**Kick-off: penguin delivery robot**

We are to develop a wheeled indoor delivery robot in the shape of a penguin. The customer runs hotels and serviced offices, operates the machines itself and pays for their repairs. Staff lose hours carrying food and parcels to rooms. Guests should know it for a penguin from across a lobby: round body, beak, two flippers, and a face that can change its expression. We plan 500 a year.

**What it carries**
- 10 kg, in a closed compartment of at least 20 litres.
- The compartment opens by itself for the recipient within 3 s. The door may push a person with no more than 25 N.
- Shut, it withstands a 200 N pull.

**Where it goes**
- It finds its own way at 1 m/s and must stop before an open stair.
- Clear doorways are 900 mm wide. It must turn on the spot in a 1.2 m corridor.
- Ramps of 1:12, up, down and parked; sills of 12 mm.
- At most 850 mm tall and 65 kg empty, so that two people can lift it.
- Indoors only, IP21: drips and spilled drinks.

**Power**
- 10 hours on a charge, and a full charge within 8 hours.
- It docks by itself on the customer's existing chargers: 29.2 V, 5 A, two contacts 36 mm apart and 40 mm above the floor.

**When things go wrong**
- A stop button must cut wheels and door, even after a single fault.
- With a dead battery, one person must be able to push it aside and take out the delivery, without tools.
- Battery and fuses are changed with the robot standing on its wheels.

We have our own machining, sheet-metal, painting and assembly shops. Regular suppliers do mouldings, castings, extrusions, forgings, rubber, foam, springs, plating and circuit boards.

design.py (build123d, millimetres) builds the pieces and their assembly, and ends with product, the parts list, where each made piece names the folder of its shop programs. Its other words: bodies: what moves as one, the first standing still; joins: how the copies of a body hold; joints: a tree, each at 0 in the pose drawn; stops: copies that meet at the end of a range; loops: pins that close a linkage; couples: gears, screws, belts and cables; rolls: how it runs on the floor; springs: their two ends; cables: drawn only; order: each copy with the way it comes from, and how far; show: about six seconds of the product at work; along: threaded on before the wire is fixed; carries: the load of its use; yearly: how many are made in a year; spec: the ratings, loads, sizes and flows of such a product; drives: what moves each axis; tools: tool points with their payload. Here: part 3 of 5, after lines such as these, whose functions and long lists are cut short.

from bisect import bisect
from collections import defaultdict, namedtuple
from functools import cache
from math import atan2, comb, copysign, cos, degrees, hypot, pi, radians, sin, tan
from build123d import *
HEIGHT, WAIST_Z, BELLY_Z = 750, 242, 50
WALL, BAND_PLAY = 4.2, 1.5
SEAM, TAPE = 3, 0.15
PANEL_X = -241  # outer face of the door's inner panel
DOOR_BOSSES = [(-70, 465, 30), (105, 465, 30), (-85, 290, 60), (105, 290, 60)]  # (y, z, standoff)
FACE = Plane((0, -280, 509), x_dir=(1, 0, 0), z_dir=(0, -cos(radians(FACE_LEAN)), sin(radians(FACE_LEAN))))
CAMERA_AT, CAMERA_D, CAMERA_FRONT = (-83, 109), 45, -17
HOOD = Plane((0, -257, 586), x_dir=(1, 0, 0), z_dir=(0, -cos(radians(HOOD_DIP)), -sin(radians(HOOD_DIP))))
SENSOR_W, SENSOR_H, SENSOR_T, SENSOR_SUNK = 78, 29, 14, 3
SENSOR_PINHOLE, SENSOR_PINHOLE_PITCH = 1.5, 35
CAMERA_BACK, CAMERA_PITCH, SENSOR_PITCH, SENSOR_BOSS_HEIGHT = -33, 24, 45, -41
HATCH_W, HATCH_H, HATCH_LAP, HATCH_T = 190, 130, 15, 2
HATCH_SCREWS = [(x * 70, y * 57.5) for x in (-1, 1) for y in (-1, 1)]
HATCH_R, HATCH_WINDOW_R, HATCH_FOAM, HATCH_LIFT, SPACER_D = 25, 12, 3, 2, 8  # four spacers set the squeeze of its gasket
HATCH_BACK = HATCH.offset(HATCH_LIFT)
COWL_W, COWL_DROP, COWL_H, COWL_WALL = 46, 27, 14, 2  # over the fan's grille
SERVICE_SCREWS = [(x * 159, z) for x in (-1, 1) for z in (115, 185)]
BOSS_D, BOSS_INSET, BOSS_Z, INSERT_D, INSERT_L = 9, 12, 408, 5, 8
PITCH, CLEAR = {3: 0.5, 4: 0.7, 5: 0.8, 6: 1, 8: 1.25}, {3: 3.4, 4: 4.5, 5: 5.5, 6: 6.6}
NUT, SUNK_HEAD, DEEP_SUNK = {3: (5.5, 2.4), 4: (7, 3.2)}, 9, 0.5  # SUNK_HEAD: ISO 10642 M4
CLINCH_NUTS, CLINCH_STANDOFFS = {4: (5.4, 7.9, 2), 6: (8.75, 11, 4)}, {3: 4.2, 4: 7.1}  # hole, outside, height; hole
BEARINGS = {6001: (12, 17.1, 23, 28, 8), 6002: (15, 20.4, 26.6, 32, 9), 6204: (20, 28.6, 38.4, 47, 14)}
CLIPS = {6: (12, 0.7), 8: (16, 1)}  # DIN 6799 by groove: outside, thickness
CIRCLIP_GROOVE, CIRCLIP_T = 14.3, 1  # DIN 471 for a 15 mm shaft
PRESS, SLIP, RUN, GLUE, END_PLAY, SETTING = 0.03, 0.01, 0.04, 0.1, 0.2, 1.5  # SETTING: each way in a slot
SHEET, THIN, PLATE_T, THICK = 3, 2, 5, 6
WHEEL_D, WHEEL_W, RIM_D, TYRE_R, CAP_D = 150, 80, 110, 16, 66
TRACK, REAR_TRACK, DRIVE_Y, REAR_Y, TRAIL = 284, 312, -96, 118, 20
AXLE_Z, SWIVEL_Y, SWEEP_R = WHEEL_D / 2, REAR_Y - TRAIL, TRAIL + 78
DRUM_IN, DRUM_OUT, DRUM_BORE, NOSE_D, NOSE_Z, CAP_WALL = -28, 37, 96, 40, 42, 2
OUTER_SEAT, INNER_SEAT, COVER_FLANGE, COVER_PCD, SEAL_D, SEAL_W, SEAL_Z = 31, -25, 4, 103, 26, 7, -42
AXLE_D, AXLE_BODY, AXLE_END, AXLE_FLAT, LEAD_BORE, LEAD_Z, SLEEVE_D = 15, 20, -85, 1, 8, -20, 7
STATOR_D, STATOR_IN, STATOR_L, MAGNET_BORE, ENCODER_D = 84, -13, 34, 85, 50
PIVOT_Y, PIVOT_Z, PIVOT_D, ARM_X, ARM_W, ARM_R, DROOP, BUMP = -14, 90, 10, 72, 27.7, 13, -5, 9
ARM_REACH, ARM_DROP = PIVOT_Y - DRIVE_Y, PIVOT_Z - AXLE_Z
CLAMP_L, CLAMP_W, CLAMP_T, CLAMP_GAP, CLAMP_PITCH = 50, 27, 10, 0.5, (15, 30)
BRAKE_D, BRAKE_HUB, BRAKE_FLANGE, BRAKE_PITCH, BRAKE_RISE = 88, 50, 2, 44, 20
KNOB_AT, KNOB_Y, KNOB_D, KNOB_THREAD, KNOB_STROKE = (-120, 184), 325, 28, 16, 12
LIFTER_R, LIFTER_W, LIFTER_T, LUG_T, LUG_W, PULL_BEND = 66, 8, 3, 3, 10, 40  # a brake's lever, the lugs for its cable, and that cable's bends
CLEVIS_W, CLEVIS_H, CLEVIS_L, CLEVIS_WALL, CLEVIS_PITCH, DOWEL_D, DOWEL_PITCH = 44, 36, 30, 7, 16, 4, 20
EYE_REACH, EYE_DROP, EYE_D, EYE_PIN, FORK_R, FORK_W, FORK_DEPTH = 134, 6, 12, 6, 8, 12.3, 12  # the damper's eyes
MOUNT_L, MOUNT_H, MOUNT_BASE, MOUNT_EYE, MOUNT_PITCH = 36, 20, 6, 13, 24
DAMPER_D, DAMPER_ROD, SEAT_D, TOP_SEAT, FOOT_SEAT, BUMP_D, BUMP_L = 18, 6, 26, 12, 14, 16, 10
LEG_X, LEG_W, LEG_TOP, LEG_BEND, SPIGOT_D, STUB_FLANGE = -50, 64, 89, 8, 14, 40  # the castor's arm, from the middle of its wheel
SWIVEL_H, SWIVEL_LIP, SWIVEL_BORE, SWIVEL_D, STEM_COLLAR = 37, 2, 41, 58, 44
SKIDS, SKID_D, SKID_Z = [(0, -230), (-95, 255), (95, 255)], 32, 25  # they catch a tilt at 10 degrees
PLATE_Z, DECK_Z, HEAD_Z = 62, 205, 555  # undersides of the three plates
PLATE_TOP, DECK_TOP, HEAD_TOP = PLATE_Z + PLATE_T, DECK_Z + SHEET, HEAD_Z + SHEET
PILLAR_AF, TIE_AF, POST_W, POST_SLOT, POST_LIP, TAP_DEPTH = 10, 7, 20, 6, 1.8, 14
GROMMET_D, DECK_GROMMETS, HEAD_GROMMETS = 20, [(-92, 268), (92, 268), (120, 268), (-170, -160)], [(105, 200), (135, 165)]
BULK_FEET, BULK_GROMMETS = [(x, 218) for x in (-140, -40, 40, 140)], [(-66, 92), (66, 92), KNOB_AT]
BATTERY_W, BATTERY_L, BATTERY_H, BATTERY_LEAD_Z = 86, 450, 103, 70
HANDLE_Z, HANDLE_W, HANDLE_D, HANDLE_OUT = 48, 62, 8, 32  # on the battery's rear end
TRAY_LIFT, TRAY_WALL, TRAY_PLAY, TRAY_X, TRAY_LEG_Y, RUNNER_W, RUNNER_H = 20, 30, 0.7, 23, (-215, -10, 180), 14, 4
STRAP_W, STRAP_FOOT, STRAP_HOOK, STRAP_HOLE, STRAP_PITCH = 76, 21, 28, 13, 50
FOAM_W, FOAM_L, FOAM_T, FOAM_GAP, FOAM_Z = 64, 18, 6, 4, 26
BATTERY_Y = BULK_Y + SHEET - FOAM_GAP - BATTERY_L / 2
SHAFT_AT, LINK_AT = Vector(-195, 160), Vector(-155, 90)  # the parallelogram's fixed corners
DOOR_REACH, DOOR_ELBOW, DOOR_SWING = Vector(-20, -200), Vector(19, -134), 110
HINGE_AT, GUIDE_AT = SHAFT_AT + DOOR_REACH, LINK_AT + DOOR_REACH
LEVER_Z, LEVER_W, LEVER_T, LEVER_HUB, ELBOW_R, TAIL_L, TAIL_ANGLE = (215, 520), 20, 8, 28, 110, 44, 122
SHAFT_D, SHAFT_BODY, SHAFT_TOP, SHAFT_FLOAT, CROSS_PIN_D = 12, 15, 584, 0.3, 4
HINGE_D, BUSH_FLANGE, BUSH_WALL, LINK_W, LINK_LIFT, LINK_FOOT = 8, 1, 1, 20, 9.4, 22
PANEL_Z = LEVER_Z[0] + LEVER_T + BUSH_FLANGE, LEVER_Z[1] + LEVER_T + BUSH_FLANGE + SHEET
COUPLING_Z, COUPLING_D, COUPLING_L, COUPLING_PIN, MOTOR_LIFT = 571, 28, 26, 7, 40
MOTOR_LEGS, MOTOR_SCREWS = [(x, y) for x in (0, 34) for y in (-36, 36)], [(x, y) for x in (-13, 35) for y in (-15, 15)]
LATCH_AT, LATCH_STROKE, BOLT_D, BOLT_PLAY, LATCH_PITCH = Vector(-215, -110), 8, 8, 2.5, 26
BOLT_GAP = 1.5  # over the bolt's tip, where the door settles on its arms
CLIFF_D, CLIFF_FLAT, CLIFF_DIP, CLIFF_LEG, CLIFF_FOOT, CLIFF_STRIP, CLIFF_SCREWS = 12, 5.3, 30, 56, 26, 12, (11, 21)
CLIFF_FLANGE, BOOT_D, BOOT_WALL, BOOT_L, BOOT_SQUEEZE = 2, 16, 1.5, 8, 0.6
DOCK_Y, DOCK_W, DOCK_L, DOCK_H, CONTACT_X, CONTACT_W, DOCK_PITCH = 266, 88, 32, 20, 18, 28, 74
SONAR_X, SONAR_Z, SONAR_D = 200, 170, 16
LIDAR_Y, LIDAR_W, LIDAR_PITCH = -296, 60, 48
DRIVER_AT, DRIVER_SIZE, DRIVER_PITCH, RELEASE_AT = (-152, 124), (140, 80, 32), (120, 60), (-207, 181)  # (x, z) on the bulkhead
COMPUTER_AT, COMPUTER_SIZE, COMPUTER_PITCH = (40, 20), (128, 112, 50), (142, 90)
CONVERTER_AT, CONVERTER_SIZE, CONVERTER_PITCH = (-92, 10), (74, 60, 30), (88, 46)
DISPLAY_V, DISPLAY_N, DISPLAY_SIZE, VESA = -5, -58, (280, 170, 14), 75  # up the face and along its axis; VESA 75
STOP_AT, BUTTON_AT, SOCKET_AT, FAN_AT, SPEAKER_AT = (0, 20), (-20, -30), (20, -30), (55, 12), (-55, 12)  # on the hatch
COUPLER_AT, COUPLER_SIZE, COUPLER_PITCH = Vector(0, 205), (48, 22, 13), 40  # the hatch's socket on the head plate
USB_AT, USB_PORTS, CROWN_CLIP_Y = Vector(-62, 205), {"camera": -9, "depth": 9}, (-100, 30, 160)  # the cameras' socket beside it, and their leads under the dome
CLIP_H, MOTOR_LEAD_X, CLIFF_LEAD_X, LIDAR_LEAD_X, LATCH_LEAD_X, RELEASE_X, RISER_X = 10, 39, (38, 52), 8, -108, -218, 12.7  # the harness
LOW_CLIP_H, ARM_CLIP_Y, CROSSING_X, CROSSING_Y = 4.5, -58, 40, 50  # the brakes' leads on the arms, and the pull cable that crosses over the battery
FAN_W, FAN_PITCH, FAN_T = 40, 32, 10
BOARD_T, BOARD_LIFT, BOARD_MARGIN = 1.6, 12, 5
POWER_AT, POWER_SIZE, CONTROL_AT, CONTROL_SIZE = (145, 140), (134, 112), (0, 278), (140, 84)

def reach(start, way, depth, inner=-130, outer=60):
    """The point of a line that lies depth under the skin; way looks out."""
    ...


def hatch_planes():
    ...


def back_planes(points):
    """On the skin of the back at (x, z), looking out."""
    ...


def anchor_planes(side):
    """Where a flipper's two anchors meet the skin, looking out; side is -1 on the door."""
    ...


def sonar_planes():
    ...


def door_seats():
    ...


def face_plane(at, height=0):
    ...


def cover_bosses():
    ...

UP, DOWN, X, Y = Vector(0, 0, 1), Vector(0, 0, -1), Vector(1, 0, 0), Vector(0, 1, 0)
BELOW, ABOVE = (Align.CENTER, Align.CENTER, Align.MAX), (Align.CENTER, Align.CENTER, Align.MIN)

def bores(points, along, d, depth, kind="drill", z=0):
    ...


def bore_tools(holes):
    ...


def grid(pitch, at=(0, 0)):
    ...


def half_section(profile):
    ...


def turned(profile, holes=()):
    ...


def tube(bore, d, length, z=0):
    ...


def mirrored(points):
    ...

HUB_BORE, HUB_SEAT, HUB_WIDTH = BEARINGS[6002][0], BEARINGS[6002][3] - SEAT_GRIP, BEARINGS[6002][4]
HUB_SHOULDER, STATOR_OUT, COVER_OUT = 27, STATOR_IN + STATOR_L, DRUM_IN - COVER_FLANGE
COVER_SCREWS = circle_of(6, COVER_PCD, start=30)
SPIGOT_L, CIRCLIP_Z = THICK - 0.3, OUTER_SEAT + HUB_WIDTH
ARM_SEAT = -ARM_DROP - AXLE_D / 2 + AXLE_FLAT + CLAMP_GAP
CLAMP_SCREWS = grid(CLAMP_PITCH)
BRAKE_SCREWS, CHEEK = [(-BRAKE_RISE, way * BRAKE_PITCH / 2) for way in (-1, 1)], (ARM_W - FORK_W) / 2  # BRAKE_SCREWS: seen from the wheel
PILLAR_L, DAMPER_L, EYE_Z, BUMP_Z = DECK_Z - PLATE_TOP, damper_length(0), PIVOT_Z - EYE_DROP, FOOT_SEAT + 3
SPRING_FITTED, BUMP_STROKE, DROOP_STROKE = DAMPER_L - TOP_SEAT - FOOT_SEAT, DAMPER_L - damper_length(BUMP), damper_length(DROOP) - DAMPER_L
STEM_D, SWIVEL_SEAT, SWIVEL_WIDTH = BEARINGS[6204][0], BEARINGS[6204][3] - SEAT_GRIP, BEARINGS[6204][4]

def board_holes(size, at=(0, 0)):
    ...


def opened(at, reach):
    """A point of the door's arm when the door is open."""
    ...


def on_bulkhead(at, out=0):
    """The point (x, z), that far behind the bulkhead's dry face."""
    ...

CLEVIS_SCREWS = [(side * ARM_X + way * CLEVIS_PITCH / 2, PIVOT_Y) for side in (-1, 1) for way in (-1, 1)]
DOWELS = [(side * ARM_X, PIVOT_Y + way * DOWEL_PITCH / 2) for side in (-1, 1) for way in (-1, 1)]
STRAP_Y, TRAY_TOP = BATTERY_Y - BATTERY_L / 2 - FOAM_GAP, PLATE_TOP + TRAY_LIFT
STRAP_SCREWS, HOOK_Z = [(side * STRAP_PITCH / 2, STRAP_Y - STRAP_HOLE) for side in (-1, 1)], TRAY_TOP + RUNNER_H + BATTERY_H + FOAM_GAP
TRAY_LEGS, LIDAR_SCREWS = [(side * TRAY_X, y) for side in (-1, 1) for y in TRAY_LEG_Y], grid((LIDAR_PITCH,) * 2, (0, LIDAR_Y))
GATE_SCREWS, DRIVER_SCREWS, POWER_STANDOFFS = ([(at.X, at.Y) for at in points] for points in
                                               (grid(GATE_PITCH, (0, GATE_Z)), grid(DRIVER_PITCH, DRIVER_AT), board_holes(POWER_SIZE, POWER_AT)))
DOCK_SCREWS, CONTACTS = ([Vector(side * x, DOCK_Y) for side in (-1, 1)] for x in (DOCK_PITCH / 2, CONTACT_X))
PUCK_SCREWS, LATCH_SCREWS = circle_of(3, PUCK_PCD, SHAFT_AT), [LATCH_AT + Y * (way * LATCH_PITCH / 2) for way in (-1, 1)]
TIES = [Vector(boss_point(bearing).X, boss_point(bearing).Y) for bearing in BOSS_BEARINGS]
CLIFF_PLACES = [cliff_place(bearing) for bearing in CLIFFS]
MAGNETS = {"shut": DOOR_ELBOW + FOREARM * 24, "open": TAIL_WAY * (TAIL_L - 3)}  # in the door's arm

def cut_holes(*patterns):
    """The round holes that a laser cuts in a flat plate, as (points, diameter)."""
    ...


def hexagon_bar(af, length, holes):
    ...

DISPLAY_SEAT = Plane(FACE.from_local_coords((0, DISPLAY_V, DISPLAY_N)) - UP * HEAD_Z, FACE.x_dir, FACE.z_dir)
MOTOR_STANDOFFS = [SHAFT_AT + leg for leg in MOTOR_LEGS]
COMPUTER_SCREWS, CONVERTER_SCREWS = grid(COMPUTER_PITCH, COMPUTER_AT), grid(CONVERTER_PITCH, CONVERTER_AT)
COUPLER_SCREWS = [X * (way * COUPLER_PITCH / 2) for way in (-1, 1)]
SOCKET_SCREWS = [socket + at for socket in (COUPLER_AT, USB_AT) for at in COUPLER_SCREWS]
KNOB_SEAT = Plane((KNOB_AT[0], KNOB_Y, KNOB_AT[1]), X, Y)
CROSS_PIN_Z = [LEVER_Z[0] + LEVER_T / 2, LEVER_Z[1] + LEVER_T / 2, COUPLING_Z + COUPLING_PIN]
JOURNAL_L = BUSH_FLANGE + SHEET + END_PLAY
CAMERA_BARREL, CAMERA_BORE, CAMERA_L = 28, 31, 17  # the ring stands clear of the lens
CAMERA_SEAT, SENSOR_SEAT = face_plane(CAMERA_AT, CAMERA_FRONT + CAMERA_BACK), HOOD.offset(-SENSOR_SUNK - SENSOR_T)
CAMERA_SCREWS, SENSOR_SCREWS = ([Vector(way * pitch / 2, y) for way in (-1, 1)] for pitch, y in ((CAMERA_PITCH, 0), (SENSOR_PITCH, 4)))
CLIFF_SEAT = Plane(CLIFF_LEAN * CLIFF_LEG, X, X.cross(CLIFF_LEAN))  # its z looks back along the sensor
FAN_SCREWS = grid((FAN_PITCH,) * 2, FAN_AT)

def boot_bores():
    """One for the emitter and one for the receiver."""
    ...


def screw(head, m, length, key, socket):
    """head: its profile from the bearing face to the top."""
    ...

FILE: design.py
@cache
def make_circlip():
    with BuildPart() as clip:
        with BuildSketch():
            with Locations((-0.5, 0)):
                Circle(CIRCLIP_GROOVE / 2 + 1.7)
            Circle(CIRCLIP_GROOVE / 2, mode=Mode.SUBTRACT)
            Rectangle(AXLE_D, 2, align=(Align.MIN, Align.CENTER), mode=Mode.SUBTRACT)
        extrude(amount=CIRCLIP_T)
    return clip.part


@cache
def make_set_screw():
    return screw([(4, 0)], 4, 10, 2, 2.5)

@cache
def make_shell_stud():
    return screw([(4, 0)], 4, 16, 2, 2.5)


@cache
def make_ring(bore, d, length, z=0):
    """Washers, inserts, studs, standoffs and magnets."""
    return turned(tube(bore, d, length, z))


@cache
def make_spring_pin():
    """As fitted, with its slit nearly shut."""
    with BuildPart() as pin:
        revolve(half_section([(2.4, 0), (CROSS_PIN_D, 0, 0.4), (CROSS_PIN_D, LEVER_HUB, 0.4), (2.4, LEVER_HUB)]), Axis.Z)
        Box(CROSS_PIN_D, 0.3, LEVER_HUB, align=(Align.MIN, Align.CENTER, Align.MIN), mode=Mode.SUBTRACT)
    return pin.part


@cache
def make_clinch_nut(m):
    hole, d, height = CLINCH_NUTS[m]
    return turned([(m, -0.9), (hole, -0.9), (hole, 0), (d, 0), (d, height), (m, height)])


@cache
def make_nut(m, af, height):
    return hexagon_bar(af, height, bores([(0, 0)], UP, m, height))


@cache
def make_standoff(m, af, length, depth):
    return hexagon_bar(af, length, bores([(0, 0)], UP, m, depth) + bores([(0, 0)], DOWN, m, depth, z=length))


@cache
def make_door_standoff():
    with BuildPart() as standoff:
        add(hexagon_bar(7, 30, bores([(0, 0)], DOWN, 4, 10, z=30)))
        Cylinder(2, INSERT_L, align=BELOW)
    return standoff.part


@cache
def make_inner_ring(number):
    bore, inner, _, _, width = BEARINGS[number]
    return turned(tube(bore, inner, width))


@cache
def make_outer_ring(number):
    """With its balls and seals."""
    _, inner, face, d, width = BEARINGS[number]
    return turned([(inner + 0.2, 0.3), (face, 0.3), (face, 0), (d, 0), (d, width), (face, width), (face, width - 0.3), (inner + 0.2, width - 0.3)])


@cache
def make_shaft_seal():
    return turned([(AXLE_D + 1, 0), (SEAL_D, 0), (SEAL_D, SEAL_W), (SEAL_D - 3, SEAL_W), (SEAL_D - 3, 2), (AXLE_D + 4, 2), (AXLE_D + 4, 6), (AXLE_D, 5)])


@cache
def make_bush(bore, flange, length):
    d, body = bore + 2 * BUSH_WALL, length - BUSH_FLANGE
    return turned([(bore, -body), (d, -body, 0.4), (d, 0), (flange, 0), (flange, BUSH_FLANGE), (bore, BUSH_FLANGE)])


@cache
def make_clip(groove):
    d, t = CLIPS[groove]
    with BuildPart() as clip:
        with BuildSketch():
            Circle(d / 2)
            Circle(groove / 2, mode=Mode.SUBTRACT)
            Rectangle(d, 0.85 * groove, align=(Align.MIN, Align.CENTER), mode=Mode.SUBTRACT)
        extrude(amount=t)
    return clip.part


@cache
def make_grommet():
    d = GROMMET_D
    return turned([(15, -2), (d - 0.5, -2), (d + 2, -0.4), (d + 2, 0), (d, 0), (d, SHEET), (d + 5, SHEET), (d + 5, SHEET + 2, 1), (15, SHEET + 2)])


@cache
def make_cable_clip(d, height):
    """The cable runs along y."""
    with BuildPart() as clip:
        Box(12, 19, 2, align=ABOVE)
        Box(3, 6, height, align=ABOVE)
        with Locations(Plane(UP * height, z_dir=Y)):
            Cylinder(d / 2 + 1.5, 6)
            Cylinder(d / 2 + 0.1, 6, mode=Mode.SUBTRACT)
    return clip.part


HAMMER_L, HAMMER_W, HAMMER_T, HAMMER_NECK = 10, 5.8, 3.1, 1.3


@cache
def make_hammer_nut():
    """For a 6 mm slot that runs along x; its shoulders, on z = 0, bear under the lips."""
    with BuildPart() as nut:
        Box(HAMMER_W, HAMMER_L, HAMMER_T, align=BELOW)
        chamfer(nut.edges().filter_by(Axis.X).group_by(Axis.Z)[0], 1)
        Box(HAMMER_W, HAMMER_W, HAMMER_NECK, align=ABOVE)
        Hole(2)
    return nut.part


@cache
def make_cable_tie():
    """Shut round a post and the cables beside it."""
    with BuildPart() as tie:
        with BuildSketch():
            RectangleRounded(2 * RISER_X + 7.4, POST_W + 2.2, 1.1)
            Rectangle(2 * RISER_X + 5.2, POST_W, mode=Mode.SUBTRACT)
            with Locations((0, POST_W / 2 + 3)):
                Rectangle(6, 4)
        extrude(amount=3.6)
    return tie.part


TERMINAL_T, TERMINAL_L = 0.8, 18.3


@cache
def make_ring_terminal():
    with BuildPart() as terminal:
        with BuildSketch():
            Circle(4.25)
            Rectangle(3.4, 8.5, align=(Align.CENTER, Align.MIN))
            Circle(2.15, mode=Mode.SUBTRACT)
        extrude(amount=TERMINAL_T)
        with Locations(Plane((0, TERMINAL_L, 2), z_dir=Y)):
            Cylinder(2.45, 10.5, align=BELOW)
    return terminal.part


@cache
def make_stator():
    """27 wound teeth on a keyed hub."""
    with BuildPart() as stator:
        with BuildSketch():
            Circle(STATOR_D / 2)
            with PolarLocations(STATOR_D / 2, 27, 360 / 54):
                Rectangle(5, 2, mode=Mode.SUBTRACT)
            with BuildSketch(mode=Mode.SUBTRACT):
                Circle(AXLE_BODY / 2)
                with Locations((AXLE_BODY / 2, 0)):
                    Rectangle(2 * AXLE_FLAT, AXLE_BODY, mode=Mode.SUBTRACT)
        extrude(amount=STATOR_L)
        with Locations(UP * (STATOR_L / 2)):
            with PolarLocations(STATOR_D / 2 - 9, 27):
                Box(12, 5.4, STATOR_L + 12)
    return stator.part


@cache
def make_magnet_ring():
    """30 magnets in a steel sleeve."""
    with BuildPart() as ring:
        revolve(half_section(tube(MAGNET_BORE, DRUM_BORE - GLUE, STATOR_L + 2)), Axis.Z)
        with PolarLocations(MAGNET_BORE / 2, 30):
            Box(5, 1, STATOR_L + 2, align=ABOVE, mode=Mode.SUBTRACT)
    return ring.part


BRAKE_BACK, BRAKE_FACE = ARM_X + ARM_W / 2 - TRACK / 2, COVER_OUT - BRAKE_FLANGE
LIFTER_Z, LUG_Y, LIFTER_SWING = BRAKE_BACK + LUG_W / 2, LIFTER_W / 2 + KNOB_STROKE + 2, round(degrees(KNOB_STROKE / LIFTER_R), 1)
UPRIGHT = (Align.MAX, Align.CENTER, Align.CENTER)  # a wheel's -x is up


@cache
def make_brake():
    """Coil, springs and armature; its back is screwed to the suspension arm. It has a lug for the pull cable on each side of its lever, and so serves on both hands."""
    profile = [(AXLE_D + 0.2, BRAKE_BACK, 0.5), (BRAKE_D, BRAKE_BACK, 1), (BRAKE_D, BRAKE_FACE - 0.5, 0.5), (BRAKE_HUB + 0.4, BRAKE_FACE - 0.5),
               (BRAKE_HUB + 0.4, SEAL_Z - 1.5), (AXLE_D + 0.2, SEAL_Z - 1.5)]
    with BuildPart() as brake:
        revolve(half_section(profile), Axis.Z)
        with Locations([(8 - BRAKE_D / 2, way * (LUG_Y + LUG_T / 2), LIFTER_Z) for way in (-1, 1)]):
            Box(LIFTER_R + 13 - BRAKE_D / 2, LUG_T, LUG_W, align=UPRIGHT)
        with Locations((12 - BRAKE_D / 2, 0, LIFTER_Z)):
            Box(14, 26, LIFTER_T + 0.2, align=UPRIGHT, mode=Mode.SUBTRACT)
        add(bore_tools(bores(BRAKE_SCREWS, UP, 4, 9, z=BRAKE_BACK) + bores([(-LIFTER_R, -BRAKE_D / 2)], Y, 2, BRAKE_D, z=LIFTER_Z)), mode=Mode.SUBTRACT)
    return brake.part


@cache
def make_brake_lever():
    """Turns the ball ramp that lifts the armature, and works the brake's switch; a spring brings it back."""
    with BuildPart() as lever:
        with Locations((10 - BRAKE_D / 2, 0, LIFTER_Z)):
            Box(LIFTER_R + 15 - BRAKE_D / 2, LIFTER_W, LIFTER_T, align=UPRIGHT)
        add(bore_tools(bores([(-LIFTER_R, -LIFTER_W / 2)], Y, 1.6, LIFTER_W, z=LIFTER_Z)), mode=Mode.SUBTRACT)
    return lever.part


KNOB_TAIL, KNOB_STEM, KNOB_GUIDE, KNOB_L = 24, 8, 28, 60


@cache
def make_knob_barrel():
    """Both pull cables leave its tail."""
    return turned([(0, -KNOB_TAIL), (14, -KNOB_TAIL, 1), (14, -14), (KNOB_THREAD, -14, 0.5), (KNOB_THREAD, 0), (22, 0), (22, 3, 0.5), (14, 3), (14, KNOB_GUIDE, 0.5),
                   (KNOB_STEM + 0.1, KNOB_GUIDE), (KNOB_STEM + 0.1, -10), (0, -10)])


@cache
def make_brake_knob():
    """Pulled with about 40 N, and locked by a twist; its body keeps the cover's hole shut."""
    return turned([(0, -10), (KNOB_STEM, -10), (KNOB_STEM, KNOB_GUIDE), (KNOB_D, KNOB_GUIDE, 1), (KNOB_D, KNOB_L - 13, 1), (16, KNOB_L - 13), (16, KNOB_L - 4),
                   (KNOB_D, KNOB_L - 4, 1), (KNOB_D, KNOB_L, 1.5), (0, KNOB_L)])


@cache
def make_brake_hub():
    """Turns the friction disc; the wheel cover's screws pass through its flange."""
    profile = [(42.2, SEAL_Z - 1), (BRAKE_HUB, SEAL_Z - 1, 0.5), (BRAKE_HUB, BRAKE_FACE), (RIM_D - 1, BRAKE_FACE), (RIM_D - 1, COVER_OUT), (42.2, COVER_OUT)]
    return turned(profile, bores(COVER_SCREWS, UP, CLEAR[3], BRAKE_FLANGE, z=BRAKE_FACE))


DAMPER_END = DAMPER_L - BUMP_Z - BUMP_L - BUMP_STROKE  # from its upper eye
ROD_GUIDE, PISTON_D, PISTON_H, ROD_THREAD = 6, 14, 5, 10


def with_eye(profile):
    with BuildPart() as piece:
        revolve(half_section(profile), Axis.Z)
        Cylinder(EYE_D / 2, EYE_D, rotation=(0, 90, 0))
        Cylinder(EYE_PIN / 2, EYE_D, rotation=(0, 90, 0), mode=Mode.SUBTRACT)
    return piece.part


@cache
def make_damper():
    """Hangs from its eye; its flange is the spring's upper seat."""
    guide = ROD_GUIDE - DAMPER_END
    return with_eye([(0, -4), (10, -4), (10, 3 - TOP_SEAT), (SEAT_D, 3 - TOP_SEAT), (SEAT_D, -TOP_SEAT), (DAMPER_D, -TOP_SEAT), (DAMPER_D, -DAMPER_END, 0.5),
                     (DAMPER_ROD + 0.1, -DAMPER_END), (DAMPER_ROD + 0.1, guide), (PISTON_D + 0.1, guide), (PISTON_D + 0.1, -TOP_SEAT - 1), (0, -TOP_SEAT - 1)])


@cache
def make_damper_rod():
    """Its piston meets the rod's guide at full droop."""
    piston = DAMPER_L - DAMPER_END + ROD_GUIDE + DROOP_STROKE
    return turned([(0, BUMP_Z - ROD_THREAD), (DAMPER_ROD, BUMP_Z - ROD_THREAD, 0.5), (DAMPER_ROD, piston), (PISTON_D, piston), (PISTON_D, piston + PISTON_H),
                   (0, piston + PISTON_H)])


@cache
def make_damper_eye():
    """Screws on the rod; its flange is the spring's lower seat."""
    floor = BUMP_Z - ROD_THREAD - 1
    return with_eye([(0, 4), (10, 4), (10, FOOT_SEAT - 3), (SEAT_D, FOOT_SEAT - 3), (SEAT_D, FOOT_SEAT), (DAMPER_D + 1, FOOT_SEAT), (DAMPER_D + 1, BUMP_Z, 0.5),
                     (DAMPER_ROD, BUMP_Z), (DAMPER_ROD, floor), (0, floor)])


@cache
def make_door_motor():
    """The gearbox and the motor; the shaft leaves the face at z = 0."""
    with BuildPart() as motor:
        with Locations((11, 0, 0)):
            Box(58, 40, 33, align=BELOW)
        fillet(motor.edges().filter_by(Axis.Z), 4)
        Cylinder(6.5, 1, align=ABOVE)
        with Locations(Plane((40, 0, -16.5), z_dir=X)):
            Cylinder(15.75, 52, align=ABOVE)
            Cylinder(13, 62, align=ABOVE)
        Hole(4.02, 12)
        add(bore_tools(bores(MOTOR_SCREWS, DOWN, 4, 6)), mode=Mode.SUBTRACT)
    return motor.part


@cache
def make_motor_shaft():
    with BuildPart() as shaft:
        revolve(half_section([(0, -12), (8, -12), (8, 15, 0.4), (0, 15)]), Axis.Z)
        with Locations((3, 0, 3)):
            Box(2, 8, 12, align=(Align.MIN, Align.CENTER, Align.MIN), mode=Mode.SUBTRACT)
    return shaft.part


COUPLING_SCREW = COUPLING_L - 5.5


@cache
def make_slip_coupling():
    step = SHAFT_TOP - COUPLING_Z + 1
    profile = [(SHAFT_D, 0, 0.5), (COUPLING_D, 0, 0.5), (COUPLING_D, step - 2), (COUPLING_D - 2, step - 2), (COUPLING_D - 2, step), (COUPLING_D, step),
               (COUPLING_D, COUPLING_L, 0.5), (8, COUPLING_L, 0.5), (8, step), (SHAFT_D, step)]
    rim = [X * (COUPLING_D / 2)]
    return turned(profile, bores(rim, -X, CROSS_PIN_D, COUPLING_D, z=COUPLING_PIN) + bores(rim, -X, 4, COUPLING_D / 2, z=COUPLING_SCREW))


LATCH_H = 42
BOLT_TIP = PANEL_Z[0] - BOLT_GAP - DECK_Z


@cache
def make_latch():
    with BuildPart() as latch:
        Box(24, LATCH_PITCH + 10, LATCH_H, align=BELOW)
        fillet(latch.edges().filter_by(Axis.Z), 2)
        Hole(BOLT_D / 2 + 0.05, 14)
        with Locations(UP * -14):
            Cylinder(BOLT_D / 2 + 2.05, LATCH_STROKE + 4, align=BELOW, mode=Mode.SUBTRACT)
        add(bore_tools(bores([at - LATCH_AT for at in LATCH_SCREWS], DOWN, 4, 8)), mode=Mode.SUBTRACT)
    return latch.part


@cache
def make_latch_bolt():
    return turned([(0, -18), (BOLT_D + 4, -18), (BOLT_D + 4, -14), (BOLT_D, -14), (BOLT_D, BOLT_TIP, 1.5), (0, BOLT_TIP)])


@cache
def make_release_knob():
    """On the ferrule of the latch's pull cable."""
    return turned([(0, -12), (8, -12, 0.5), (8, 0), (14, 0), (14, 4), (6, 4), (6, 12), (22, 12, 1), (22, 20, 2), (0, 20)])


def panel_socket(mouths, size):
    """mouths: their x; size: their width, twice their depth, and their height."""
    w, l, h = COUPLER_SIZE
    with BuildPart() as socket:
        Box(w, l, h, align=ABOVE)
        with Locations([(x, l / 2, h / 2) for x in mouths]):
            Box(*size, mode=Mode.SUBTRACT)
        add(bore_tools(bores(COUPLER_SCREWS, UP, 3, 7)), mode=Mode.SUBTRACT)
    return socket.part


@cache
def make_hatch_socket():
    return panel_socket([0], (28.2, 20, 10.2))


USB_SHELL, USB_GRIP = (12, 9, 4.5), (16, 18, 8)  # USB type A


@cache
def make_camera_socket():
    w, l, h = USB_SHELL
    return panel_socket(USB_PORTS.values(), (w + 0.2, 2 * l, h + 0.2))


@cache
def make_camera_plug():
    with BuildPart() as plug:
        Box(*USB_GRIP, align=(Align.CENTER, Align.MIN, Align.CENTER))
        fillet(plug.edges().filter_by(Axis.Y), 2)
        Box(*USB_SHELL, align=(Align.CENTER, Align.MAX, Align.CENTER))
    return plug.part


@cache
def make_hatch_plug():
    _, l, h = COUPLER_SIZE
    with BuildPart() as plug:
        with Locations((0, l / 2 + 2, h / 2)):
            Box(28, 24, 10)
    return plug.part


@cache
def make_door_switch():
    with BuildPart() as switch:
        Box(23, 14, 4, align=ABOVE)
        fillet(switch.edges().filter_by(Axis.Z), 2)
    return switch.part


@cache
def make_battery():
    with BuildPart() as battery:
        Box(BATTERY_W, BATTERY_L, BATTERY_H, align=ABOVE)
        fillet(battery.edges(), 4)
        with Locations((0, BATTERY_L / 2, BATTERY_LEAD_Z)):
            Box(18, 12, 10)
        with BuildLine(Plane.XY.offset(HANDLE_Z).shift_origin((0, BATTERY_L / 2, HANDLE_Z))) as bow:
            FilletPolyline(*mirrored([(HANDLE_W / 2, 0), (HANDLE_W / 2, HANDLE_OUT)]), radius=HANDLE_D)
        with BuildSketch(Plane(bow.line @ 0, z_dir=Y)):
            Circle(HANDLE_D / 2)
        sweep(path=bow.line)
    return battery.part


def finned_case(size, fins):
    w, l, h = size
    with BuildPart() as unit:
        Box(w, l, h, align=ABOVE)
        fillet(unit.edges().filter_by(Axis.Z), 4)
        with Locations(UP * h):
            with GridLocations(7, 1, fins, 1):
                Box(4, l, 5, align=BELOW, mode=Mode.SUBTRACT)
    return unit.part


PORT_Z, PORT_OUT = 10, 4


def flanged_unit(size, pitch, fins, ports):
    """A finned case with its sockets, on a flange that is screwed down from above."""
    with BuildPart() as unit:
        with BuildSketch():
            RectangleRounded(pitch[0] + 12, size[1], 4)
        extrude(amount=THIN)
        add(cut_holes((grid(pitch), CLEAR[4])), mode=Mode.SUBTRACT)
        add(finned_case(size, fins))
        with Locations([(x, y, PORT_Z) for x, y in ports.values()]):
            Box(14, 2 * PORT_OUT, 9)
    return unit.part


DRIVER_PORTS = {"right": (-45, -25), "left": (-45, 25), "supply": (45, -25), "can": (45, 25)}
COMPUTER_PORTS = {name: (x, way * COMPUTER_SIZE[1] / 2) for name, x, way in (("display", -30, -1), ("camera", -25, 1), ("depth", -5, 1), ("supply", -45, 1),
                                                                             ("control", 45, 1), ("speaker", 20, 1))}
CONVERTER_PORTS = {name: (x, CONVERTER_SIZE[1] / 2) for name, x in (("in", -22), ("fan", 0), ("out", 22))}


@cache
def make_wheel_driver():
    with BuildPart() as driver:
        add(finned_case(DRIVER_SIZE, 7))
        add(bore_tools(bores(grid(DRIVER_PITCH), UP, 4, 8)), mode=Mode.SUBTRACT)
        with Locations([(*at, DRIVER_SIZE[2]) for at in DRIVER_PORTS.values()]):
            Box(18, 10, 2 * PORT_OUT)
    return driver.part


@cache
def make_computer():
    """With its two antennas."""
    with BuildPart() as computer:
        add(flanged_unit(COMPUTER_SIZE, COMPUTER_PITCH, 13, COMPUTER_PORTS))
        with Locations([(side * 55, 45, COMPUTER_SIZE[2]) for side in (-1, 1)]):
            Cone(4.5, 3, 80, align=ABOVE)
    return computer.part


@cache
def make_converter():
    return flanged_unit(CONVERTER_SIZE, CONVERTER_PITCH, 9, CONVERTER_PORTS)


@cache
def make_display():
    w, h, t = DISPLAY_SIZE
    with BuildPart() as display:
        Box(w, h, t, align=ABOVE)
        fillet(display.edges().filter_by(Axis.Z), 8)
        with Locations(UP * t):
            Box(257, 145, 1, mode=Mode.SUBTRACT)
        add(bore_tools(bores(grid((VESA, VESA)), UP, 4, 7)), mode=Mode.SUBTRACT)
    return display.part


@cache
def make_lidar():
    """It scans through the band, under the cliff sensors' boots."""
    eye = 31
    with BuildPart() as lidar:
        Box(LIDAR_W, LIDAR_W, 18, align=ABOVE)
        fillet(lidar.edges().filter_by(Axis.Z), 6)
        revolve(half_section([(0, 18), (56, 18), (56, eye - 7), (53, eye - 7), (53, eye + 7), (55, eye + 7), (55, eye + 10, 1.5), (0, eye + 10)]), Axis.Z)
        add(bore_tools(bores(grid((LIDAR_PITCH,) * 2), UP, 3, 6)), mode=Mode.SUBTRACT)
    return lidar.part


CLIFF_L, SONAR_L = 24, 16


@cache
def make_camera():
    barrel, neck = CAMERA_BARREL, CAMERA_BACK + 12
    with BuildPart() as camera:
        revolve(half_section([(0, CAMERA_BACK), (36, CAMERA_BACK, 1), (36, neck), (barrel, neck), (barrel, -3, 0.5), (23, -3), (22, -4.5), (0, -4.5)]), Axis.Z)
        with BuildSketch(Plane.XZ):
            with BuildLine():
                lens = RadiusArc((0, -2), (8, -4.5), 14)
                Polyline(lens @ 1, (0, -4.5), lens @ 0)
            make_face()
        revolve(axis=Axis.Z)
        add(bore_tools(bores(CAMERA_SCREWS, UP, 3, 6, z=CAMERA_BACK)), mode=Mode.SUBTRACT)
    return camera.part


@cache
def make_depth_sensor():
    """Emitter and receiver look out of a sunk field in its front, between two pinholes."""
    with BuildPart() as sensor:
        with BuildSketch():
            RectangleRounded(SENSOR_W, SENSOR_H, 3.5)
        extrude(amount=-SENSOR_T)
        with BuildSketch():
            RectangleRounded(SENSOR_W - 4, SENSOR_H - 4, 3)
        extrude(amount=2.5)
        with BuildSketch(Plane.XY.offset(2.5)):
            RectangleRounded(26, 17, 4)
        extrude(amount=-1, mode=Mode.SUBTRACT)
        with BuildSketch(Plane.XY.offset(1.5)):
            with GridLocations(9, 1, 2, 1):
                RectangleRounded(5.5, 7, 1.5)
        extrude(amount=-1.5, mode=Mode.SUBTRACT)
        with Locations([(way * SENSOR_PINHOLE_PITCH / 2, 0, 2.5) for way in (-1, 1)]):
            Hole(SENSOR_PINHOLE / 2, 1.5)
        add(bore_tools(bores(SENSOR_SCREWS, UP, 3, 6, z=-SENSOR_T)), mode=Mode.SUBTRACT)
    return sensor.part


@cache
def make_cliff_sensor():
    """Emitter and receiver each look out of one half of its nose, which the boot is bonded over."""
    with BuildPart() as sensor:
        revolve(half_section([(0, 0), (CLIFF_D, 0), (CLIFF_D, CLIFF_L, 0.5), (0, CLIFF_L)]), Axis.Z)
        split(bisect_by=Plane.YZ.offset(CLIFF_FLAT), keep=Keep.BOTTOM)
        Cylinder(BOOT_D / 2, CLIFF_FLANGE, align=BELOW)
        extrude(boot_bores(), -2 * CLIFF_FLANGE)
        with Locations(Plane(DOWN * (2 * CLIFF_FLANGE), z_dir=DOWN)):
            with GridLocations(7, 1, 2, 1):
                Hole(1.5, 0.5)
    return sensor.part


@cache
def make_sonar():
    return turned([(0, -SONAR_L), (SONAR_D - GLUE, -SONAR_L, 0.5), (SONAR_D - GLUE, 0), (21, 0), (21, 1.5, 1), (0, 1.5)])


STOP_DEPTH, STOP_TRAVEL, BUTTON_DEPTH, BUTTON_TRAVEL, SOCKET_DEPTH = 47, 4, 37, 2.5, 12


@cache
def make_stop_switch():
    return turned([(0, -STOP_DEPTH), (21, -STOP_DEPTH, 1), (21, -16), (22, -16), (22, 0), (29.5, 0), (29.5, 11, 1), (18.2, 11), (18.2, 1), (0, 1)])


@cache
def make_stop_head():
    return turned([(0, 1 + STOP_TRAVEL), (18, 1 + STOP_TRAVEL), (18, 26), (40, 26, 1), (40, 34), (34, 38), (0, 39)])


@cache
def make_power_switch():
    return turned([(0, -BUTTON_DEPTH), (16, -BUTTON_DEPTH), (16, -16), (19, -16), (19, 0), (22, 0), (22, 2, 0.8), (14.7, 2), (14.7, -6), (0, -6)])


@cache
def make_power_button():
    return turned([(0, BUTTON_TRAVEL - 6), (14.5, BUTTON_TRAVEL - 6), (14.5, 2.3, 0.3), (0, 2.3)])


@cache
def make_charge_socket():
    with BuildPart() as socket:
        revolve(half_section([(0, -SOCKET_DEPTH), (11, -SOCKET_DEPTH), (11, -7.5), (16, -7.5), (16, -2.5), (19, -2.5), (19, 0), (16, 0), (16, 11.5), (13.2, 11.5),
                              (13.2, 2), (0, 2)]), Axis.Z)
        with PolarLocations(3.8, 3):
            Cylinder(1, 9, align=ABOVE)
    return socket.part


@cache
def make_fan():
    with BuildPart() as fan:
        with BuildSketch():
            RectangleRounded(FAN_W, FAN_W, 3)
            Circle(18.7, mode=Mode.SUBTRACT)
            with GridLocations(FAN_PITCH, FAN_PITCH, 2, 2):
                Circle(1.75, mode=Mode.SUBTRACT)
        extrude(amount=FAN_T)
        Cylinder(10.5, FAN_T - 0.5, align=ABOVE)
        with PolarLocations(14.5, 3):
            Box(10, 2, 2, align=ABOVE)
        with PolarLocations(13.7, 7):
            with Locations(UP * 6):
                Box(8, 8, 0.8, rotation=(40, 0, 0))
    return fan.part


@cache
def make_speaker():
    return turned([(0, -5.5), (17, -5.5), (17, -3), (32.6, -3), (40, -0.7), (40, 0), (34.8, 0), (14, -2), (0, -1.2)])


# ================================================================ where each copy stands, and the order of assembly
PLACES, BODIES, JOINS = defaultdict(list), defaultdict(list, frame=[]), []
SIDES = {"right": -1, "left": 1}


def xyz(v, digits=3):
    return [round(c, digits) + 0 for c in Vector(v)]


def spot(at, z=0, z_dir=UP, x_dir=None):
    return Plane(Vector(at) + UP * z, x_dir=x_dir, z_dir=z_dir).location


def spots(points, z=0, z_dir=UP):
    return [spot(at, z, z_dir) for at in points]


def lift(z):
    return Pos(0, 0, z)


class Stage:
    """A sub-assembly: its place in the robot, the body that it moves with, and the steps that build it."""

    def __init__(self, name, place=Location(), body="frame"):
        self.name, self.place, self.body, self.steps = name, place, body, []

    def copy(self, piece, at=Location(), body=None, **joins):
        PLACES[piece].append(self.place * at)
        name = f"{piece}-{len(PLACES[piece])}"
        BODIES[body or self.body].append(name)
        JOINS.extend([name, other, kind] for kind, other in joins.items())
        return name

    def step(self, names, way, travel):
        way = (self.place * Pos(way)).position - self.place.position
        self.steps.append({"put": names, "from": xyz(way, 5), "travel": travel} if self.steps else {"put": names})

    def put(self, piece, at=Location(), way=None, travel=40, body=None, **joins):
        """One copy, or several that come the same way: along their own z if no way is given."""
        places = at if isinstance(at, list) else [at]
        names = [self.copy(piece, place, body, **joins) for place in places]
        self.step(names, way or Plane(places[0]).z_dir, travel)
        return names[0]

    def screws(self, size, places, washer=None, thickness=0):
        if washer:
            self.put(washer, places, travel=25)
        self.put(f"Screw {size}", [place * lift(thickness) for place in places], travel=25)

    def bearing(self, number, at, way, travel, shaft_body, seat):
        self.step([self.copy(f"Bearing {number} inner ring", at, shaft_body), self.copy(f"Bearing {number} outer ring", at, press=seat)], way, travel)

    def tie(self, at, post):
        self.steps.append({"put": [self.copy("Cable tie", at, tie=post)], "in_place": "tied"})

    def take(self, stage, way=UP, travel=60, path=None):
        first = not self.steps
        self.step([f"@{stage.name}"], way, travel)
        if path and not first:
            self.steps[-1] = {"put": [f"@{stage.name}"], "path": [xyz(move) for move in path]}
        self.steps.insert(-1, {"group": stage.name, "steps": stage.steps})


WASHER_M8, WASHER_M6, WASHER_M5 = ("Large washer M8", 2), ("Large washer M6", 1.6), ("Large washer M5", 1)


def wheel(name, centre, side, axle_body, driven):
    place = spot(centre, AXLE_Z, X * side, DOWN)
    stage, lid = Stage(name, place, name), Stage(f"{name} cover", place, name)
    drum = stage.put("Wheel drum")
    stage.bearing(6002, lift(OUTER_SEAT), DOWN, 80, axle_body, drum)
    cover = lid.put("Wheel cover")
    if driven:
        lid.put("Shaft seal", lift(SEAL_Z), press=cover)
    lid.bearing(6002, lift(INNER_SEAT - HUB_WIDTH), UP, 30, axle_body, cover)
    if driven:
        stage.put("Magnet ring", lift(STATOR_IN - 1), DOWN, 70, glue=drum)
        core = Stage(f"{name} stator", place, axle_body)
        axle = core.put("Drive axle")
        core.put("Lead sleeve", spot(X * (AXLE_BODY / 2 - AXLE_FLAT), LEAD_Z, X), travel=20, press=axle)
        stator = core.put("Stator", lift(STATOR_IN), DOWN, 110, press=axle)
        core.put("Encoder reader", lift(STATOR_IN - 2.5), DOWN, 80, glue=stator)
        stage.take(core, DOWN, 90)
        lid.put("Encoder ring", lift(INNER_SEAT), glue=cover)
        stage.take(lid, DOWN, 70)
        stage.step([stage.copy("Brake", body=axle_body), stage.copy("Brake lever", body=f"{name} brake lever"), stage.copy("Brake hub")], DOWN, 70)
        stage.screws("M3x12", spots(COVER_SCREWS, BRAKE_FACE, DOWN))
    else:
        stub = Stage(f"{name} stub", place, axle_body)
        stub.put("Castor axle")
        stub.take(lid, UP, 100)
        stub.put("Axle sleeve", lift(INNER_SEAT), travel=80)
        stage.take(stub, DOWN, 90)
        stage.screws("M3x10", spots(COVER_SCREWS, COVER_OUT, DOWN))
        stage.put("Circlip", lift(CIRCLIP_Z), travel=20, body=axle_body)
    stage.put("Tyre" if driven else "Castor tyre", travel=100, glue=drum)
    stage.put("Hub cap", glue=drum)
    return stage


def castor(hand, side):
    body, swivel = f"{hand} castor", Vector(side * REAR_TRACK / 2, SWIVEL_Y)
    stage, fork = Stage(body), Stage(f"{body} arm", spot(swivel, AXLE_Z, UP, X * side), body)
    housing, seat = stage.put("Swivel housing", spot(swivel, DECK_Z)), DECK_Z - SWIVEL_H + SWIVEL_LIP
    stage.bearing(6204, spot(swivel, seat), UP, 50, body, housing)
    stage.put("Swivel spacer", spot(swivel, seat + SWIVEL_WIDTH), body=body)
    stage.bearing(6204, spot(swivel, DECK_Z - SWIVEL_WIDTH), UP, 30, body, housing)
    arm = fork.put("Castor arm")
    fork.put("Castor stem", lift(LEG_TOP), press=arm)
    fork.screws("M8x12", [spot((0, 0), LEG_TOP - THICK, DOWN)], *WASHER_M8)
    stage.take(fork, DOWN, 60)
    stage.body = body
    stage.screws("M8x12", [spot(swivel, DECK_Z)], *WASHER_M8)
    stage.take(wheel(f"{body} wheel", swivel + Y * TRAIL, side, body, False), X * side, 100)
    stage.screws("M8x12", [spot(swivel + Y * TRAIL + X * (side * (LEG_X - THICK)), AXLE_Z, X * -side)], *WASHER_M8)
    return stage


def eye_at(side, up=0):
    return Vector(side * ARM_X, PIVOT_Y - EYE_REACH, EYE_Z + up)


def strut(hand, side):
    """The damper in its spring, which the eye preloads as it is screwed on."""
    stage = Stage(f"{hand} strut", spot(eye_at(side), 0, UP, -X), f"{hand} damper rod")
    damper, rod = stage.copy("Damper", lift(DAMPER_L), f"{hand} damper"), stage.copy("Damper rod")
    stage.step([damper, rod], UP, 0)
    stage.put("Bump stop", lift(BUMP_Z), DOWN, 30, glue=rod)
    stage.put("Spring", lift(FOOT_SEAT), DOWN, 100, "frame")
    stage.put("Damper eye", way=DOWN, travel=30)
    stage.put("Damper mount", lift(DAMPER_L + MOUNT_EYE), body="frame")
    stage.put("Shoulder screw", spot(X * (ARM_W / 2), DAMPER_L, X), body="frame")
    return stage


def suspension(hand, side):
    body, pivot, out = f"{hand} arm", Vector(side * ARM_X, PIVOT_Y, PIVOT_Z), X * side
    stage, clamp = Stage(f"{hand} suspension", body=body), pivot + Vector(0, -ARM_REACH, ARM_SEAT - CLAMP_GAP - CLAMP_T)
    arm = stage.put("Suspension arm", spot(pivot, 0, UP, -X))
    for way in (X, -X):
        stage.put("Pivot bush", spot(pivot + way * (ARM_W / 2), 0, way), press=arm)
    stage.put("Low cable clip", spot((pivot.X, ARM_CLIP_Y), PIVOT_Z + ARM_R, UP, X), glue=arm)
    clevis = stage.put("Clevis", spot(pivot, PLATE_TOP - PIVOT_Z), DOWN, 50, "frame")
    stage.put("Dowel", spots([at for at in DOWELS if at[0] == pivot.X], PLATE_Z), DOWN, 20, "frame", press=clevis)
    pin = spot(pivot - out * (CLEVIS_W / 2), 0, out, DOWN)
    stage.put("Pivot pin", pin, -out, 60, "frame")
    stage.put("Clip 8", pin * lift(CLEVIS_W + END_PLAY), UP, 30, "frame")
    stage.take(strut(hand, side))
    stage.put("Shoulder screw", spot(eye_at(side) - X * (ARM_W / 2), 0, -X))
    stage.take(wheel(f"{hand} wheel", (side * TRACK / 2, DRIVE_Y), side, body, True), DOWN, 140)
    stage.put("Axle clamp", spot(clamp), DOWN)
    stage.put("Screw M6x25", spots([clamp + at for at in CLAMP_SCREWS], 0, DOWN), travel=30)
    stage.put("Screw M4x35", spots([(side * (ARM_X - ARM_W / 2), DRIVE_Y + y) for _, y in BRAKE_SCREWS], AXLE_Z + BRAKE_RISE, -out))
    return stage


def board(stage, piece, size, face):
    """face: the far side of the plate that its standoffs are pressed into."""
    stage.put(piece, face * lift(BOARD_LIFT))
    stage.screws("M3x6", [face * place for place in spots(board_holes(size), BOARD_LIFT + BOARD_T)])


POWER_FACE, CONTROL_FACE, DRIVER_FACE = spot(on_bulkhead(POWER_AT, -SHEET), 0, Y, -X), spot(CONTROL_AT, DECK_Z), spot(on_bulkhead(DRIVER_AT), 0, Y, -X)

def bulkhead():
    stage = Stage("bulkhead")
    wall = stage.put("Bulkhead")
    stage.put("Clinch nut", spots(BULK_FEET, PLATE_TOP + SHEET), press=wall)
    stage.put("Clinch nut", spots([on_bulkhead(at, -SHEET) for at in GATE_SCREWS], 0, -Y), press=wall)
    stage.put("Board standoff", [POWER_FACE * place for place in spots(board_holes(POWER_SIZE))], -Y, press=wall)
    stage.put("Grommet", spots([on_bulkhead(at, -SHEET) for at in BULK_GROMMETS], 0, Y))
    stage.put("Wheel driver", DRIVER_FACE)
    stage.screws("M4x8", spots([on_bulkhead(at, -SHEET) for at in DRIVER_SCREWS], 0, -Y))
    stage.put("Release knob", spot(on_bulkhead(RELEASE_AT), 0, Y))
    stage.put("Release knob nut", spot(on_bulkhead(RELEASE_AT, -SHEET), 0, -Y))
    board(stage, "Power board", POWER_SIZE, POWER_FACE)
    return stage


BATTERY_Z = TRAY_TOP + RUNNER_H


def padded(piece, at, way):
    """The battery's strap or clamp, with one foam pad on the battery's end and one on its top; way: out of that end."""
    stage, end = Stage(piece.lower()), BATTERY_Y + way * (BATTERY_L / 2 + FOAM_GAP)
    holder = stage.put(piece, at)
    stage.put("Strap pad", spot((0, end), BATTERY_Z + FOAM_Z, Y * -way, X), glue=holder)
    stage.put("Strap pad", spot((0, end - way * (STRAP_HOOK - FOAM_L / 2 - 1)), HOOK_Z, DOWN, X), travel=20, glue=holder)
    return stage


def dock():
    stage, floor = Stage("dock"), PLATE_Z - DOCK_H
    stage.put("Dock block", spot((0, DOCK_Y), floor))
    for k, at in enumerate(CONTACTS):
        pole = Stage(f"contact {k + 1}")
        strip = pole.put("Dock contact", spot(at, floor))
        pole.put("Contact stud", spot(at, floor - THIN), DOWN, press=strip)
        stage.take(pole, DOWN, 40)
    stage.put("Washer M4", spots(CONTACTS, PLATE_Z))
    for k in range(2):
        stage.put("Nut M4", spots(CONTACTS, PLATE_Z + 0.8 + k * NUT[4][1]))
    return stage


TERMINAL_Z = PLATE_Z + 0.8 + 2 * NUT[4][1]


def base():
    stage = Stage("base")
    plate = stage.put("Bottom plate", lift(PLATE_Z))
    stage.put("Skid", spots(SKIDS), DOWN)
    stage.screws("M6x20", spots(SKIDS, PLATE_TOP))
    stage.take(dock(), DOWN)
    stage.screws("M4x16", spots(DOCK_SCREWS, PLATE_TOP))
    stage.put("Ring terminal", [spot(at, TERMINAL_Z, UP, -X) for at in CONTACTS])
    stage.put("Nut M4", spots(CONTACTS, TERMINAL_Z + TERMINAL_T))
    stage.put("Cable clip", [spot((side * MOTOR_LEAD_X, y), PLATE_TOP, UP, X) for side in (-1, 1) for y in (10, 90)], glue=plate)
    for hand, side in SIDES.items():
        stage.take(suspension(hand, side), UP, 120)
    stage.screws("M6x12", spots(CLEVIS_SCREWS, PLATE_Z, DOWN))
    stage.take(bulkhead(), UP, 60)
    stage.screws("M6x12", spots(BULK_FEET, PLATE_Z, DOWN))
    cradle = Stage("battery tray")
    tray = cradle.put("Battery tray", lift(TRAY_TOP - THIN))
    cradle.put("Tray standoff", spots(TRAY_LEGS, TRAY_TOP, DOWN), UP, press=tray)
    cradle.put("Clinch nut", spots(STRAP_SCREWS, TRAY_TOP - THIN, DOWN), press=tray)
    cradle.put("Battery runner", spots([(side * TRAY_X, 0) for side in (-1, 1)], TRAY_TOP))
    cradle.put("Runner screw", spots(TRAY_LEGS, BATTERY_Z - DEEP_SUNK), travel=25)
    cradle.take(padded("Battery strap", spot((0, STRAP_Y), TRAY_TOP, UP, -X), -1))
    cradle.screws("M6x10", spots(STRAP_SCREWS, TRAY_TOP + THIN))
    stage.take(cradle, UP, 160)
    stage.screws("M4x12", spots(TRAY_LEGS, PLATE_Z, DOWN))
    return stage


def puck(stage, z, way):
    """A bearing of the door's shaft, on the far side of a plate."""
    seat = Stage(f"puck at {z}", spot(SHAFT_AT, z, way, X))
    seat.bearing(6001, Location(), DOWN, 20, "door arms", seat.put("Bearing puck"))
    stage.take(seat, way, 30)
    stage.screws("M4x12", spots(PUCK_SCREWS, z - way.Z * SHEET, -way))


def door_arm(stage, k):
    place = spot(SHAFT_AT, LEVER_Z[k])
    lever = Stage(f"door arm {k + 1}", place, "door arms")
    arm = lever.put("Door arm")
    lever.put("Hinge pin", spot(DOOR_REACH), DOWN, press=arm)
    if k == 0:
        lever.put("Magnet", spots(MAGNETS.values()), DOWN, glue=arm)
    stage.take(lever, UP if k else DOWN, 80)
    cross_pin(stage, k, arm)


def cross_pin(stage, k, hub):
    stage.put("Cross pin", spot(SHAFT_AT + X * (LEVER_HUB / 2), CROSS_PIN_Z[k], -X), X, 60, "door arms", press=hub)


def fit_flipper(stage, hand, side):
    planes, wing = anchor_planes(side), Stage(f"{hand} flipper", body=stage.body)
    blade = wing.put(f"{hand.title()} flipper")
    for plane in planes:
        wing.put("Flipper anchor", plane.location, -plane.z_dir, glue=blade)
    stage.take(wing, planes[0].z_dir, 80)
    for plane in planes:
        stage.screws("M5x12", [spot(plane.offset(-WALL - 0.05).origin, 0, -plane.z_dir)], *WASHER_M5)


def door():
    stage, lining = Stage("door", body="door"), Stage("door panel", body="door")
    skin = stage.put("Door skin")
    stage.put("Door band", way=-X, glue=skin)
    stage.put("Insert M4x8", [spot(seat.origin, 0, X) for seat in door_seats()], press=skin)
    fit_flipper(stage, "right", -1)
    for length in (60, 30):
        stage.put("Door standoff", [spot((PANEL_X - length, y, z), 0, X) for y, z, full in DOOR_BOSSES if full >= length])
    panel = lining.put("Door panel")
    for z in (PANEL_Z[0], PANEL_Z[1] - SHEET):
        lining.put("Hinge bush", spot(HINGE_AT, z, DOWN), press=panel)
    lining.put("Striker", spot(LATCH_AT, PANEL_Z[0] - THICK), DOWN)
    lining.screws("M4x8", spots(LATCH_SCREWS, PANEL_Z[0] + SHEET))
    lining.put("Link pin", spot(GUIDE_AT, PANEL_Z[1]))
    lining.screws("M5x8", [spot(GUIDE_AT, PANEL_Z[1] - SHEET, DOWN)])
    stage.take(lining, X, 80)
    stage.screws("M4x8", spots([(PANEL_X + SHEET, y, z) for y, z, _ in DOOR_BOSSES], 0, X))
    return stage


LINK_Z = PANEL_Z[1] + LINK_LIFT + BUSH_FLANGE
MOTOR_Z = HEAD_TOP + MOTOR_LIFT + SHEET


def head():
    stage, link = Stage("head"), Stage("guide link", body="guide link")
    plate = stage.put("Head plate", lift(HEAD_Z))
    stage.put("Clinch nut M4", spots(COMPUTER_SCREWS + CONVERTER_SCREWS, HEAD_Z, DOWN), press=plate)
    stage.put("Grommet", spots(HEAD_GROMMETS, HEAD_Z))
    stage.put("Hatch socket", spot(COUPLER_AT, HEAD_TOP))
    stage.put("Camera socket", spot(USB_AT, HEAD_TOP))
    stage.screws("M3x8", spots(SOCKET_SCREWS, HEAD_Z, DOWN))
    puck(stage, HEAD_TOP, UP)
    stage.put("Motor standoff", spots(MOTOR_STANDOFFS, HEAD_TOP))
    stage.screws("M4x8", spots(MOTOR_STANDOFFS, HEAD_Z, DOWN))
    stage.put("Computer", spot(COMPUTER_AT, HEAD_TOP))
    stage.put("Converter", spot(CONVERTER_AT, HEAD_TOP))
    stage.screws("M4x8", spots(COMPUTER_SCREWS + CONVERTER_SCREWS, HEAD_TOP + THIN))
    seat = lift(HEAD_Z) * DISPLAY_SEAT.location
    stage.put("Display", seat)
    stage.screws("M4x8", [seat * place for place in spots(grid((VESA, VESA)), -SHEET, DOWN)])
    stage.put("Link pin", spot(LINK_AT, HEAD_Z, DOWN))
    stage.screws("M5x8", [spot(LINK_AT, HEAD_TOP)])
    bar = link.put("Guide link", spot(LINK_AT, LINK_Z))
    link.put("Hinge bush", spots([LINK_AT, GUIDE_AT], LINK_Z, DOWN), press=bar)
    stage.take(link, DOWN, 30)
    stage.put("Clip 6", spot(LINK_AT, HEAD_Z - LINK_LIFT - JOURNAL_L, DOWN, X), -X, 70)
    return stage


def door_motor():
    stage, face = Stage("door motor"), spot(SHAFT_AT, MOTOR_Z, DOWN, X)
    stage.put("Motor plate", spot(SHAFT_AT, MOTOR_Z - SHEET))
    stage.step([stage.copy("Door motor", face), stage.copy("Door motor shaft", face, "door arms")], UP, 30)
    stage.screws("M4x8", spots([SHAFT_AT + at for at in MOTOR_SCREWS], MOTOR_Z - SHEET, DOWN))
    return stage


def bracketed(unit, bracket, at, seat, depth, t, holes, size):
    stage = Stage(bracket.lower())
    stage.put(bracket, at)
    stage.put(unit, seat.offset(depth).location)
    stage.screws(size, [seat.location * place for place in spots(holes, -t, DOWN)])
    return stage


def fit_face(stage, shell):
    """The face is bonded into the dome and lifts off with it; the two cameras are screwed on last, from inside."""
    mask = Stage("face")
    cover = mask.put("Face cover")
    mask.put("Insert M4x8", [spot(foot.origin, 0, -FACE.z_dir) for foot in cover_bosses()], press=cover)
    bezel = mask.put("Bezel", way=FACE.z_dir, travel=60, glue=cover)
    mask.put("Beak", way=FACE.z_dir, glue=cover)
    mask.put("Camera ring", face_plane(CAMERA_AT, CAMERA_FRONT).location, glue=cover)
    mask.put("Sensor hood", way=HOOD.z_dir, travel=90, glue=cover)
    stage.take(mask, -Y, 150)
    JOINS.append([bezel, shell, "glue"])
    stage.take(bracketed("Camera", "Camera bracket", CAMERA_SEAT.offset(-THIN).location, CAMERA_SEAT, -CAMERA_BACK, THIN, CAMERA_SCREWS, "M3x6"), -FACE.z_dir)
    stage.take(bracketed("Depth sensor", "Depth bracket", Location(), SENSOR_SEAT, SENSOR_T, SHEET, SENSOR_SCREWS, "M3x8"), path=[HOOD.z_dir * -33, FACE.z_dir * -60])
    stage.screws("M4x8", [spot(foot.offset(-t).origin, 0, -FACE.z_dir) for foot, t in zip(cover_bosses(), (THIN, THIN, SHEET, SHEET))])


def crown_clip(x, y):
    """Under the dome, looking down; its y runs backward."""
    at, left, right, rear, front = (reach(Vector(x + i, y + j, HEIGHT - 60), UP, WALL + 1.5 * TAPE) for i, j in ((0, 0), (6, 0), (-6, 0), (0, 9), (0, -9)))
    down = (right - left).cross(rear - front)
    return Plane(at, (rear - front).cross(down), down)


CROWN_CLIPS = {lead: [crown_clip(USB_AT.X + x, y) for y in CROWN_CLIP_Y] for lead, x in USB_PORTS.items()}


def dome():
    stage = Stage("dome")
    shell = stage.put("Upper shell")
    stage.put("Insert M4x8", spots(TIES, BOSS_Z, DOWN), press=shell)
    stage.put("Shell stud", spots(TIES, BOSS_Z - INSERT_L, DOWN))
    stage.put("Shell tie", spots(TIES, DECK_TOP), DOWN)
    stage.put("Insert M4x4", [plane.location for plane in hatch_planes()], press=shell)
    fit_flipper(stage, "left", 1)
    fit_face(stage, shell)
    stage.put("Low cable clip", [plane.location for planes in CROWN_CLIPS.values() for plane in planes], DOWN, glue=shell)
    return stage


def bowl():
    stage = Stage("bowl")
    shell = stage.put("Lower shell")
    stage.put("Waist band", glue=shell)
    for plane in sonar_planes():
        stage.put("Sonar", plane.location, glue=shell)
    for plane in back_planes(SERVICE_SCREWS):
        stage.put("Insert M4x4", plane.location, press=shell)
    return stage


def hatch():
    stage = Stage("hatch", HATCH_BACK.location)
    plate = stage.put("Hatch")
    for unit, moving, at, nut in (("Stop", "Stop head", STOP_AT, 6), ("Power", "Power button", BUTTON_AT, 3)):
        place = spot(at, HATCH_T)
        stage.step([stage.copy(f"{unit} switch", place), stage.copy(moving, place, moving.lower())], UP, 60)
        stage.put(f"{unit} switch nut", spot(at, -nut), DOWN, 60)
    stage.put("Charge socket", spot(SOCKET_AT), DOWN)
    stage.put("Charge socket nut", spot(SOCKET_AT, HATCH_T))
    stage.put("Speaker", spot(SPEAKER_AT), DOWN, glue=plate)
    stage.put("Fan", spot(FAN_AT, -FAN_T), DOWN)
    stage.put("Fan cowl", spot(FAN_AT, HATCH_T))
    stage.screws("M3x30", spots(FAN_SCREWS, HATCH_T + COWL_H))
    stage.put("Nut M3", spots(FAN_SCREWS, -FAN_T, DOWN))
    stage.put("Hatch gasket", lift(-HATCH_FOAM), DOWN, 60, glue=plate)
    stage.put("Hatch spacer", spots(HATCH_SCREWS, -HATCH_LIFT), DOWN, glue=plate)
    return stage


DOOR_SWITCHES = {"shut": SHAFT_AT + MAGNETS["shut"], "open": opened(SHAFT_AT, MAGNETS["open"])}


def cliff_sensor(k):
    stage, seat = Stage(f"cliff sensor {k + 1}", CLIFF_PLACES[k].location), CLIFF_SEAT.location
    stage.put("Cliff bracket")
    sensor = stage.put("Cliff sensor", seat, -CLIFF_SEAT.z_dir)
    stage.put("Cliff sensor nut", seat * lift(THIN))
    stage.put("Cliff boot", seat * lift(-CLIFF_FLANGE), -CLIFF_SEAT.z_dir, glue=sensor)
    return stage


def brake_knob():
    stage, seat = Stage("brake release"), KNOB_SEAT.location
    stage.put("Knob bracket")
    stage.step([stage.copy("Knob barrel", seat), stage.copy("Brake knob", seat, "brake knob")], Y, 40)
    stage.put("Knob barrel nut", spot(KNOB_SEAT.offset(-SHEET).origin, 0, -Y, X))
    return stage
